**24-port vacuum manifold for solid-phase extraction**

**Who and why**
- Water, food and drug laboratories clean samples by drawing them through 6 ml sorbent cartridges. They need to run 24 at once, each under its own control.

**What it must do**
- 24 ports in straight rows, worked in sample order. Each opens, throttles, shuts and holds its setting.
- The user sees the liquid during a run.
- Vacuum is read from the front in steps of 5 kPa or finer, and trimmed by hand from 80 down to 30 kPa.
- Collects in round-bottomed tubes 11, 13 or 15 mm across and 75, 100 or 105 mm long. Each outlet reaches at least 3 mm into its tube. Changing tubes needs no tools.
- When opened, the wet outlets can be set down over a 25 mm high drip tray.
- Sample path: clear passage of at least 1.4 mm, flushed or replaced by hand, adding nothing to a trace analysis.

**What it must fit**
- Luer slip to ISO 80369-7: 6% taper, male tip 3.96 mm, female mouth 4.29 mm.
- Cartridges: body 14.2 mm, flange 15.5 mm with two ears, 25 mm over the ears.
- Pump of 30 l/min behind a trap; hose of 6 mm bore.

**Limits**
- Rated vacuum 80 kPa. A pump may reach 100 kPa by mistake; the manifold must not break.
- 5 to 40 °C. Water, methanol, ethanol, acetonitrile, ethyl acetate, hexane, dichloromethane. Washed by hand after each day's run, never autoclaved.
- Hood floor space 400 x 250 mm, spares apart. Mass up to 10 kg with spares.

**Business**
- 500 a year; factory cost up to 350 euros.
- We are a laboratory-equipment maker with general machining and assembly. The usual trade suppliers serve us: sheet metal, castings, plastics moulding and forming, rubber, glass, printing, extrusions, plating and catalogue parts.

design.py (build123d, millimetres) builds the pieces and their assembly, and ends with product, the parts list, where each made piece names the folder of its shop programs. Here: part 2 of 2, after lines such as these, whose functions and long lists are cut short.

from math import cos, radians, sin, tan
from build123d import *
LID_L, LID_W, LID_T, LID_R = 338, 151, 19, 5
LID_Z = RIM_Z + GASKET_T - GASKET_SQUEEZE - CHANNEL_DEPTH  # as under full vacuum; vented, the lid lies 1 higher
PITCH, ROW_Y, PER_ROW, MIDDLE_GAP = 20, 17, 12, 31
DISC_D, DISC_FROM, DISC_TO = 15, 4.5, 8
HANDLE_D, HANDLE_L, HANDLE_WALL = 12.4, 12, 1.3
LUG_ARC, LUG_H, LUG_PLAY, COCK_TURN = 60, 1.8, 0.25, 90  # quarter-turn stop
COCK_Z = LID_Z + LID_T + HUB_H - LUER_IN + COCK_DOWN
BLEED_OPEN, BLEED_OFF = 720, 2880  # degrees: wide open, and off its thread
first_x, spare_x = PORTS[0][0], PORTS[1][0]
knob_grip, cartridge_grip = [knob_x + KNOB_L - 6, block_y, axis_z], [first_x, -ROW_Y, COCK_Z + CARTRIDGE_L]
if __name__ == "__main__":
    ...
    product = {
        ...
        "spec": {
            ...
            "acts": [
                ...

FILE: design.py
                {"act": "shut the bleed", "joint": "bleed", "from": BLEED_OPEN, "to": 0, "grip": "Bleed knob-1", "at": knob_grip, "hold": "Lid-1",
                 "by": [["O-ring-1", "Bleed knob-1"], "grease", ["Bleed knob-1", "Bleed body-1"]], "curve": [[BLEED_OPEN, 20], [10, 20], [0, 80]], "source": "worked"},
                {"act": "open a stopcock", "joint": "cock 1", "from": 0, "to": COCK_TURN, "grip": "Stopcock plug-1",
                 "at": [first_x, -ROW_Y - DISC_TO - HANDLE_L + 4, COCK_Z], "hold": "Stopcock body-1", "by": [["Stopcock plug-1", "Stopcock body-1"]],
                 "curve": [[0, 40], [5, 35], [88, 35], [COCK_TURN, 60]], "source": "worked"},
                {"act": "vent", "joint": "bleed", "from": 0, "to": BLEED_OPEN, "grip": "Bleed knob-1", "at": knob_grip, "hold": "Lid-1",
                 "by": [["O-ring-1", "Bleed knob-1"], "grease", ["Bleed knob-1", "Bleed body-1"]], "curve": [[0, 60], [10, 20], [BLEED_OPEN, 20]], "source": "worked"},
                {"act": "lift: take off the lid", "joint": "lid", "from": 0, "to": 60, "grip": "Lid-1", "at": [LID_L / 2 - 10, 0, LID_Z + LID_T / 2],
                 "hold": "Chamber-1", "by": [], "curve": [[0, 11], [60, 11]], "source": "worked"},
                {"act": "luer slip: pull a cartridge", "joint": "cartridge 1", "from": 0, "to": 20, "grip": "Cartridge-1", "at": cartridge_grip,
                 "hold": "Stopcock body-1", "by": [["Cartridge-1", "Stopcock body-1"]], "curve": [[0, 20], [0.5, 0], [20, 0]], "source": "worked"},
            ],
        },
    }
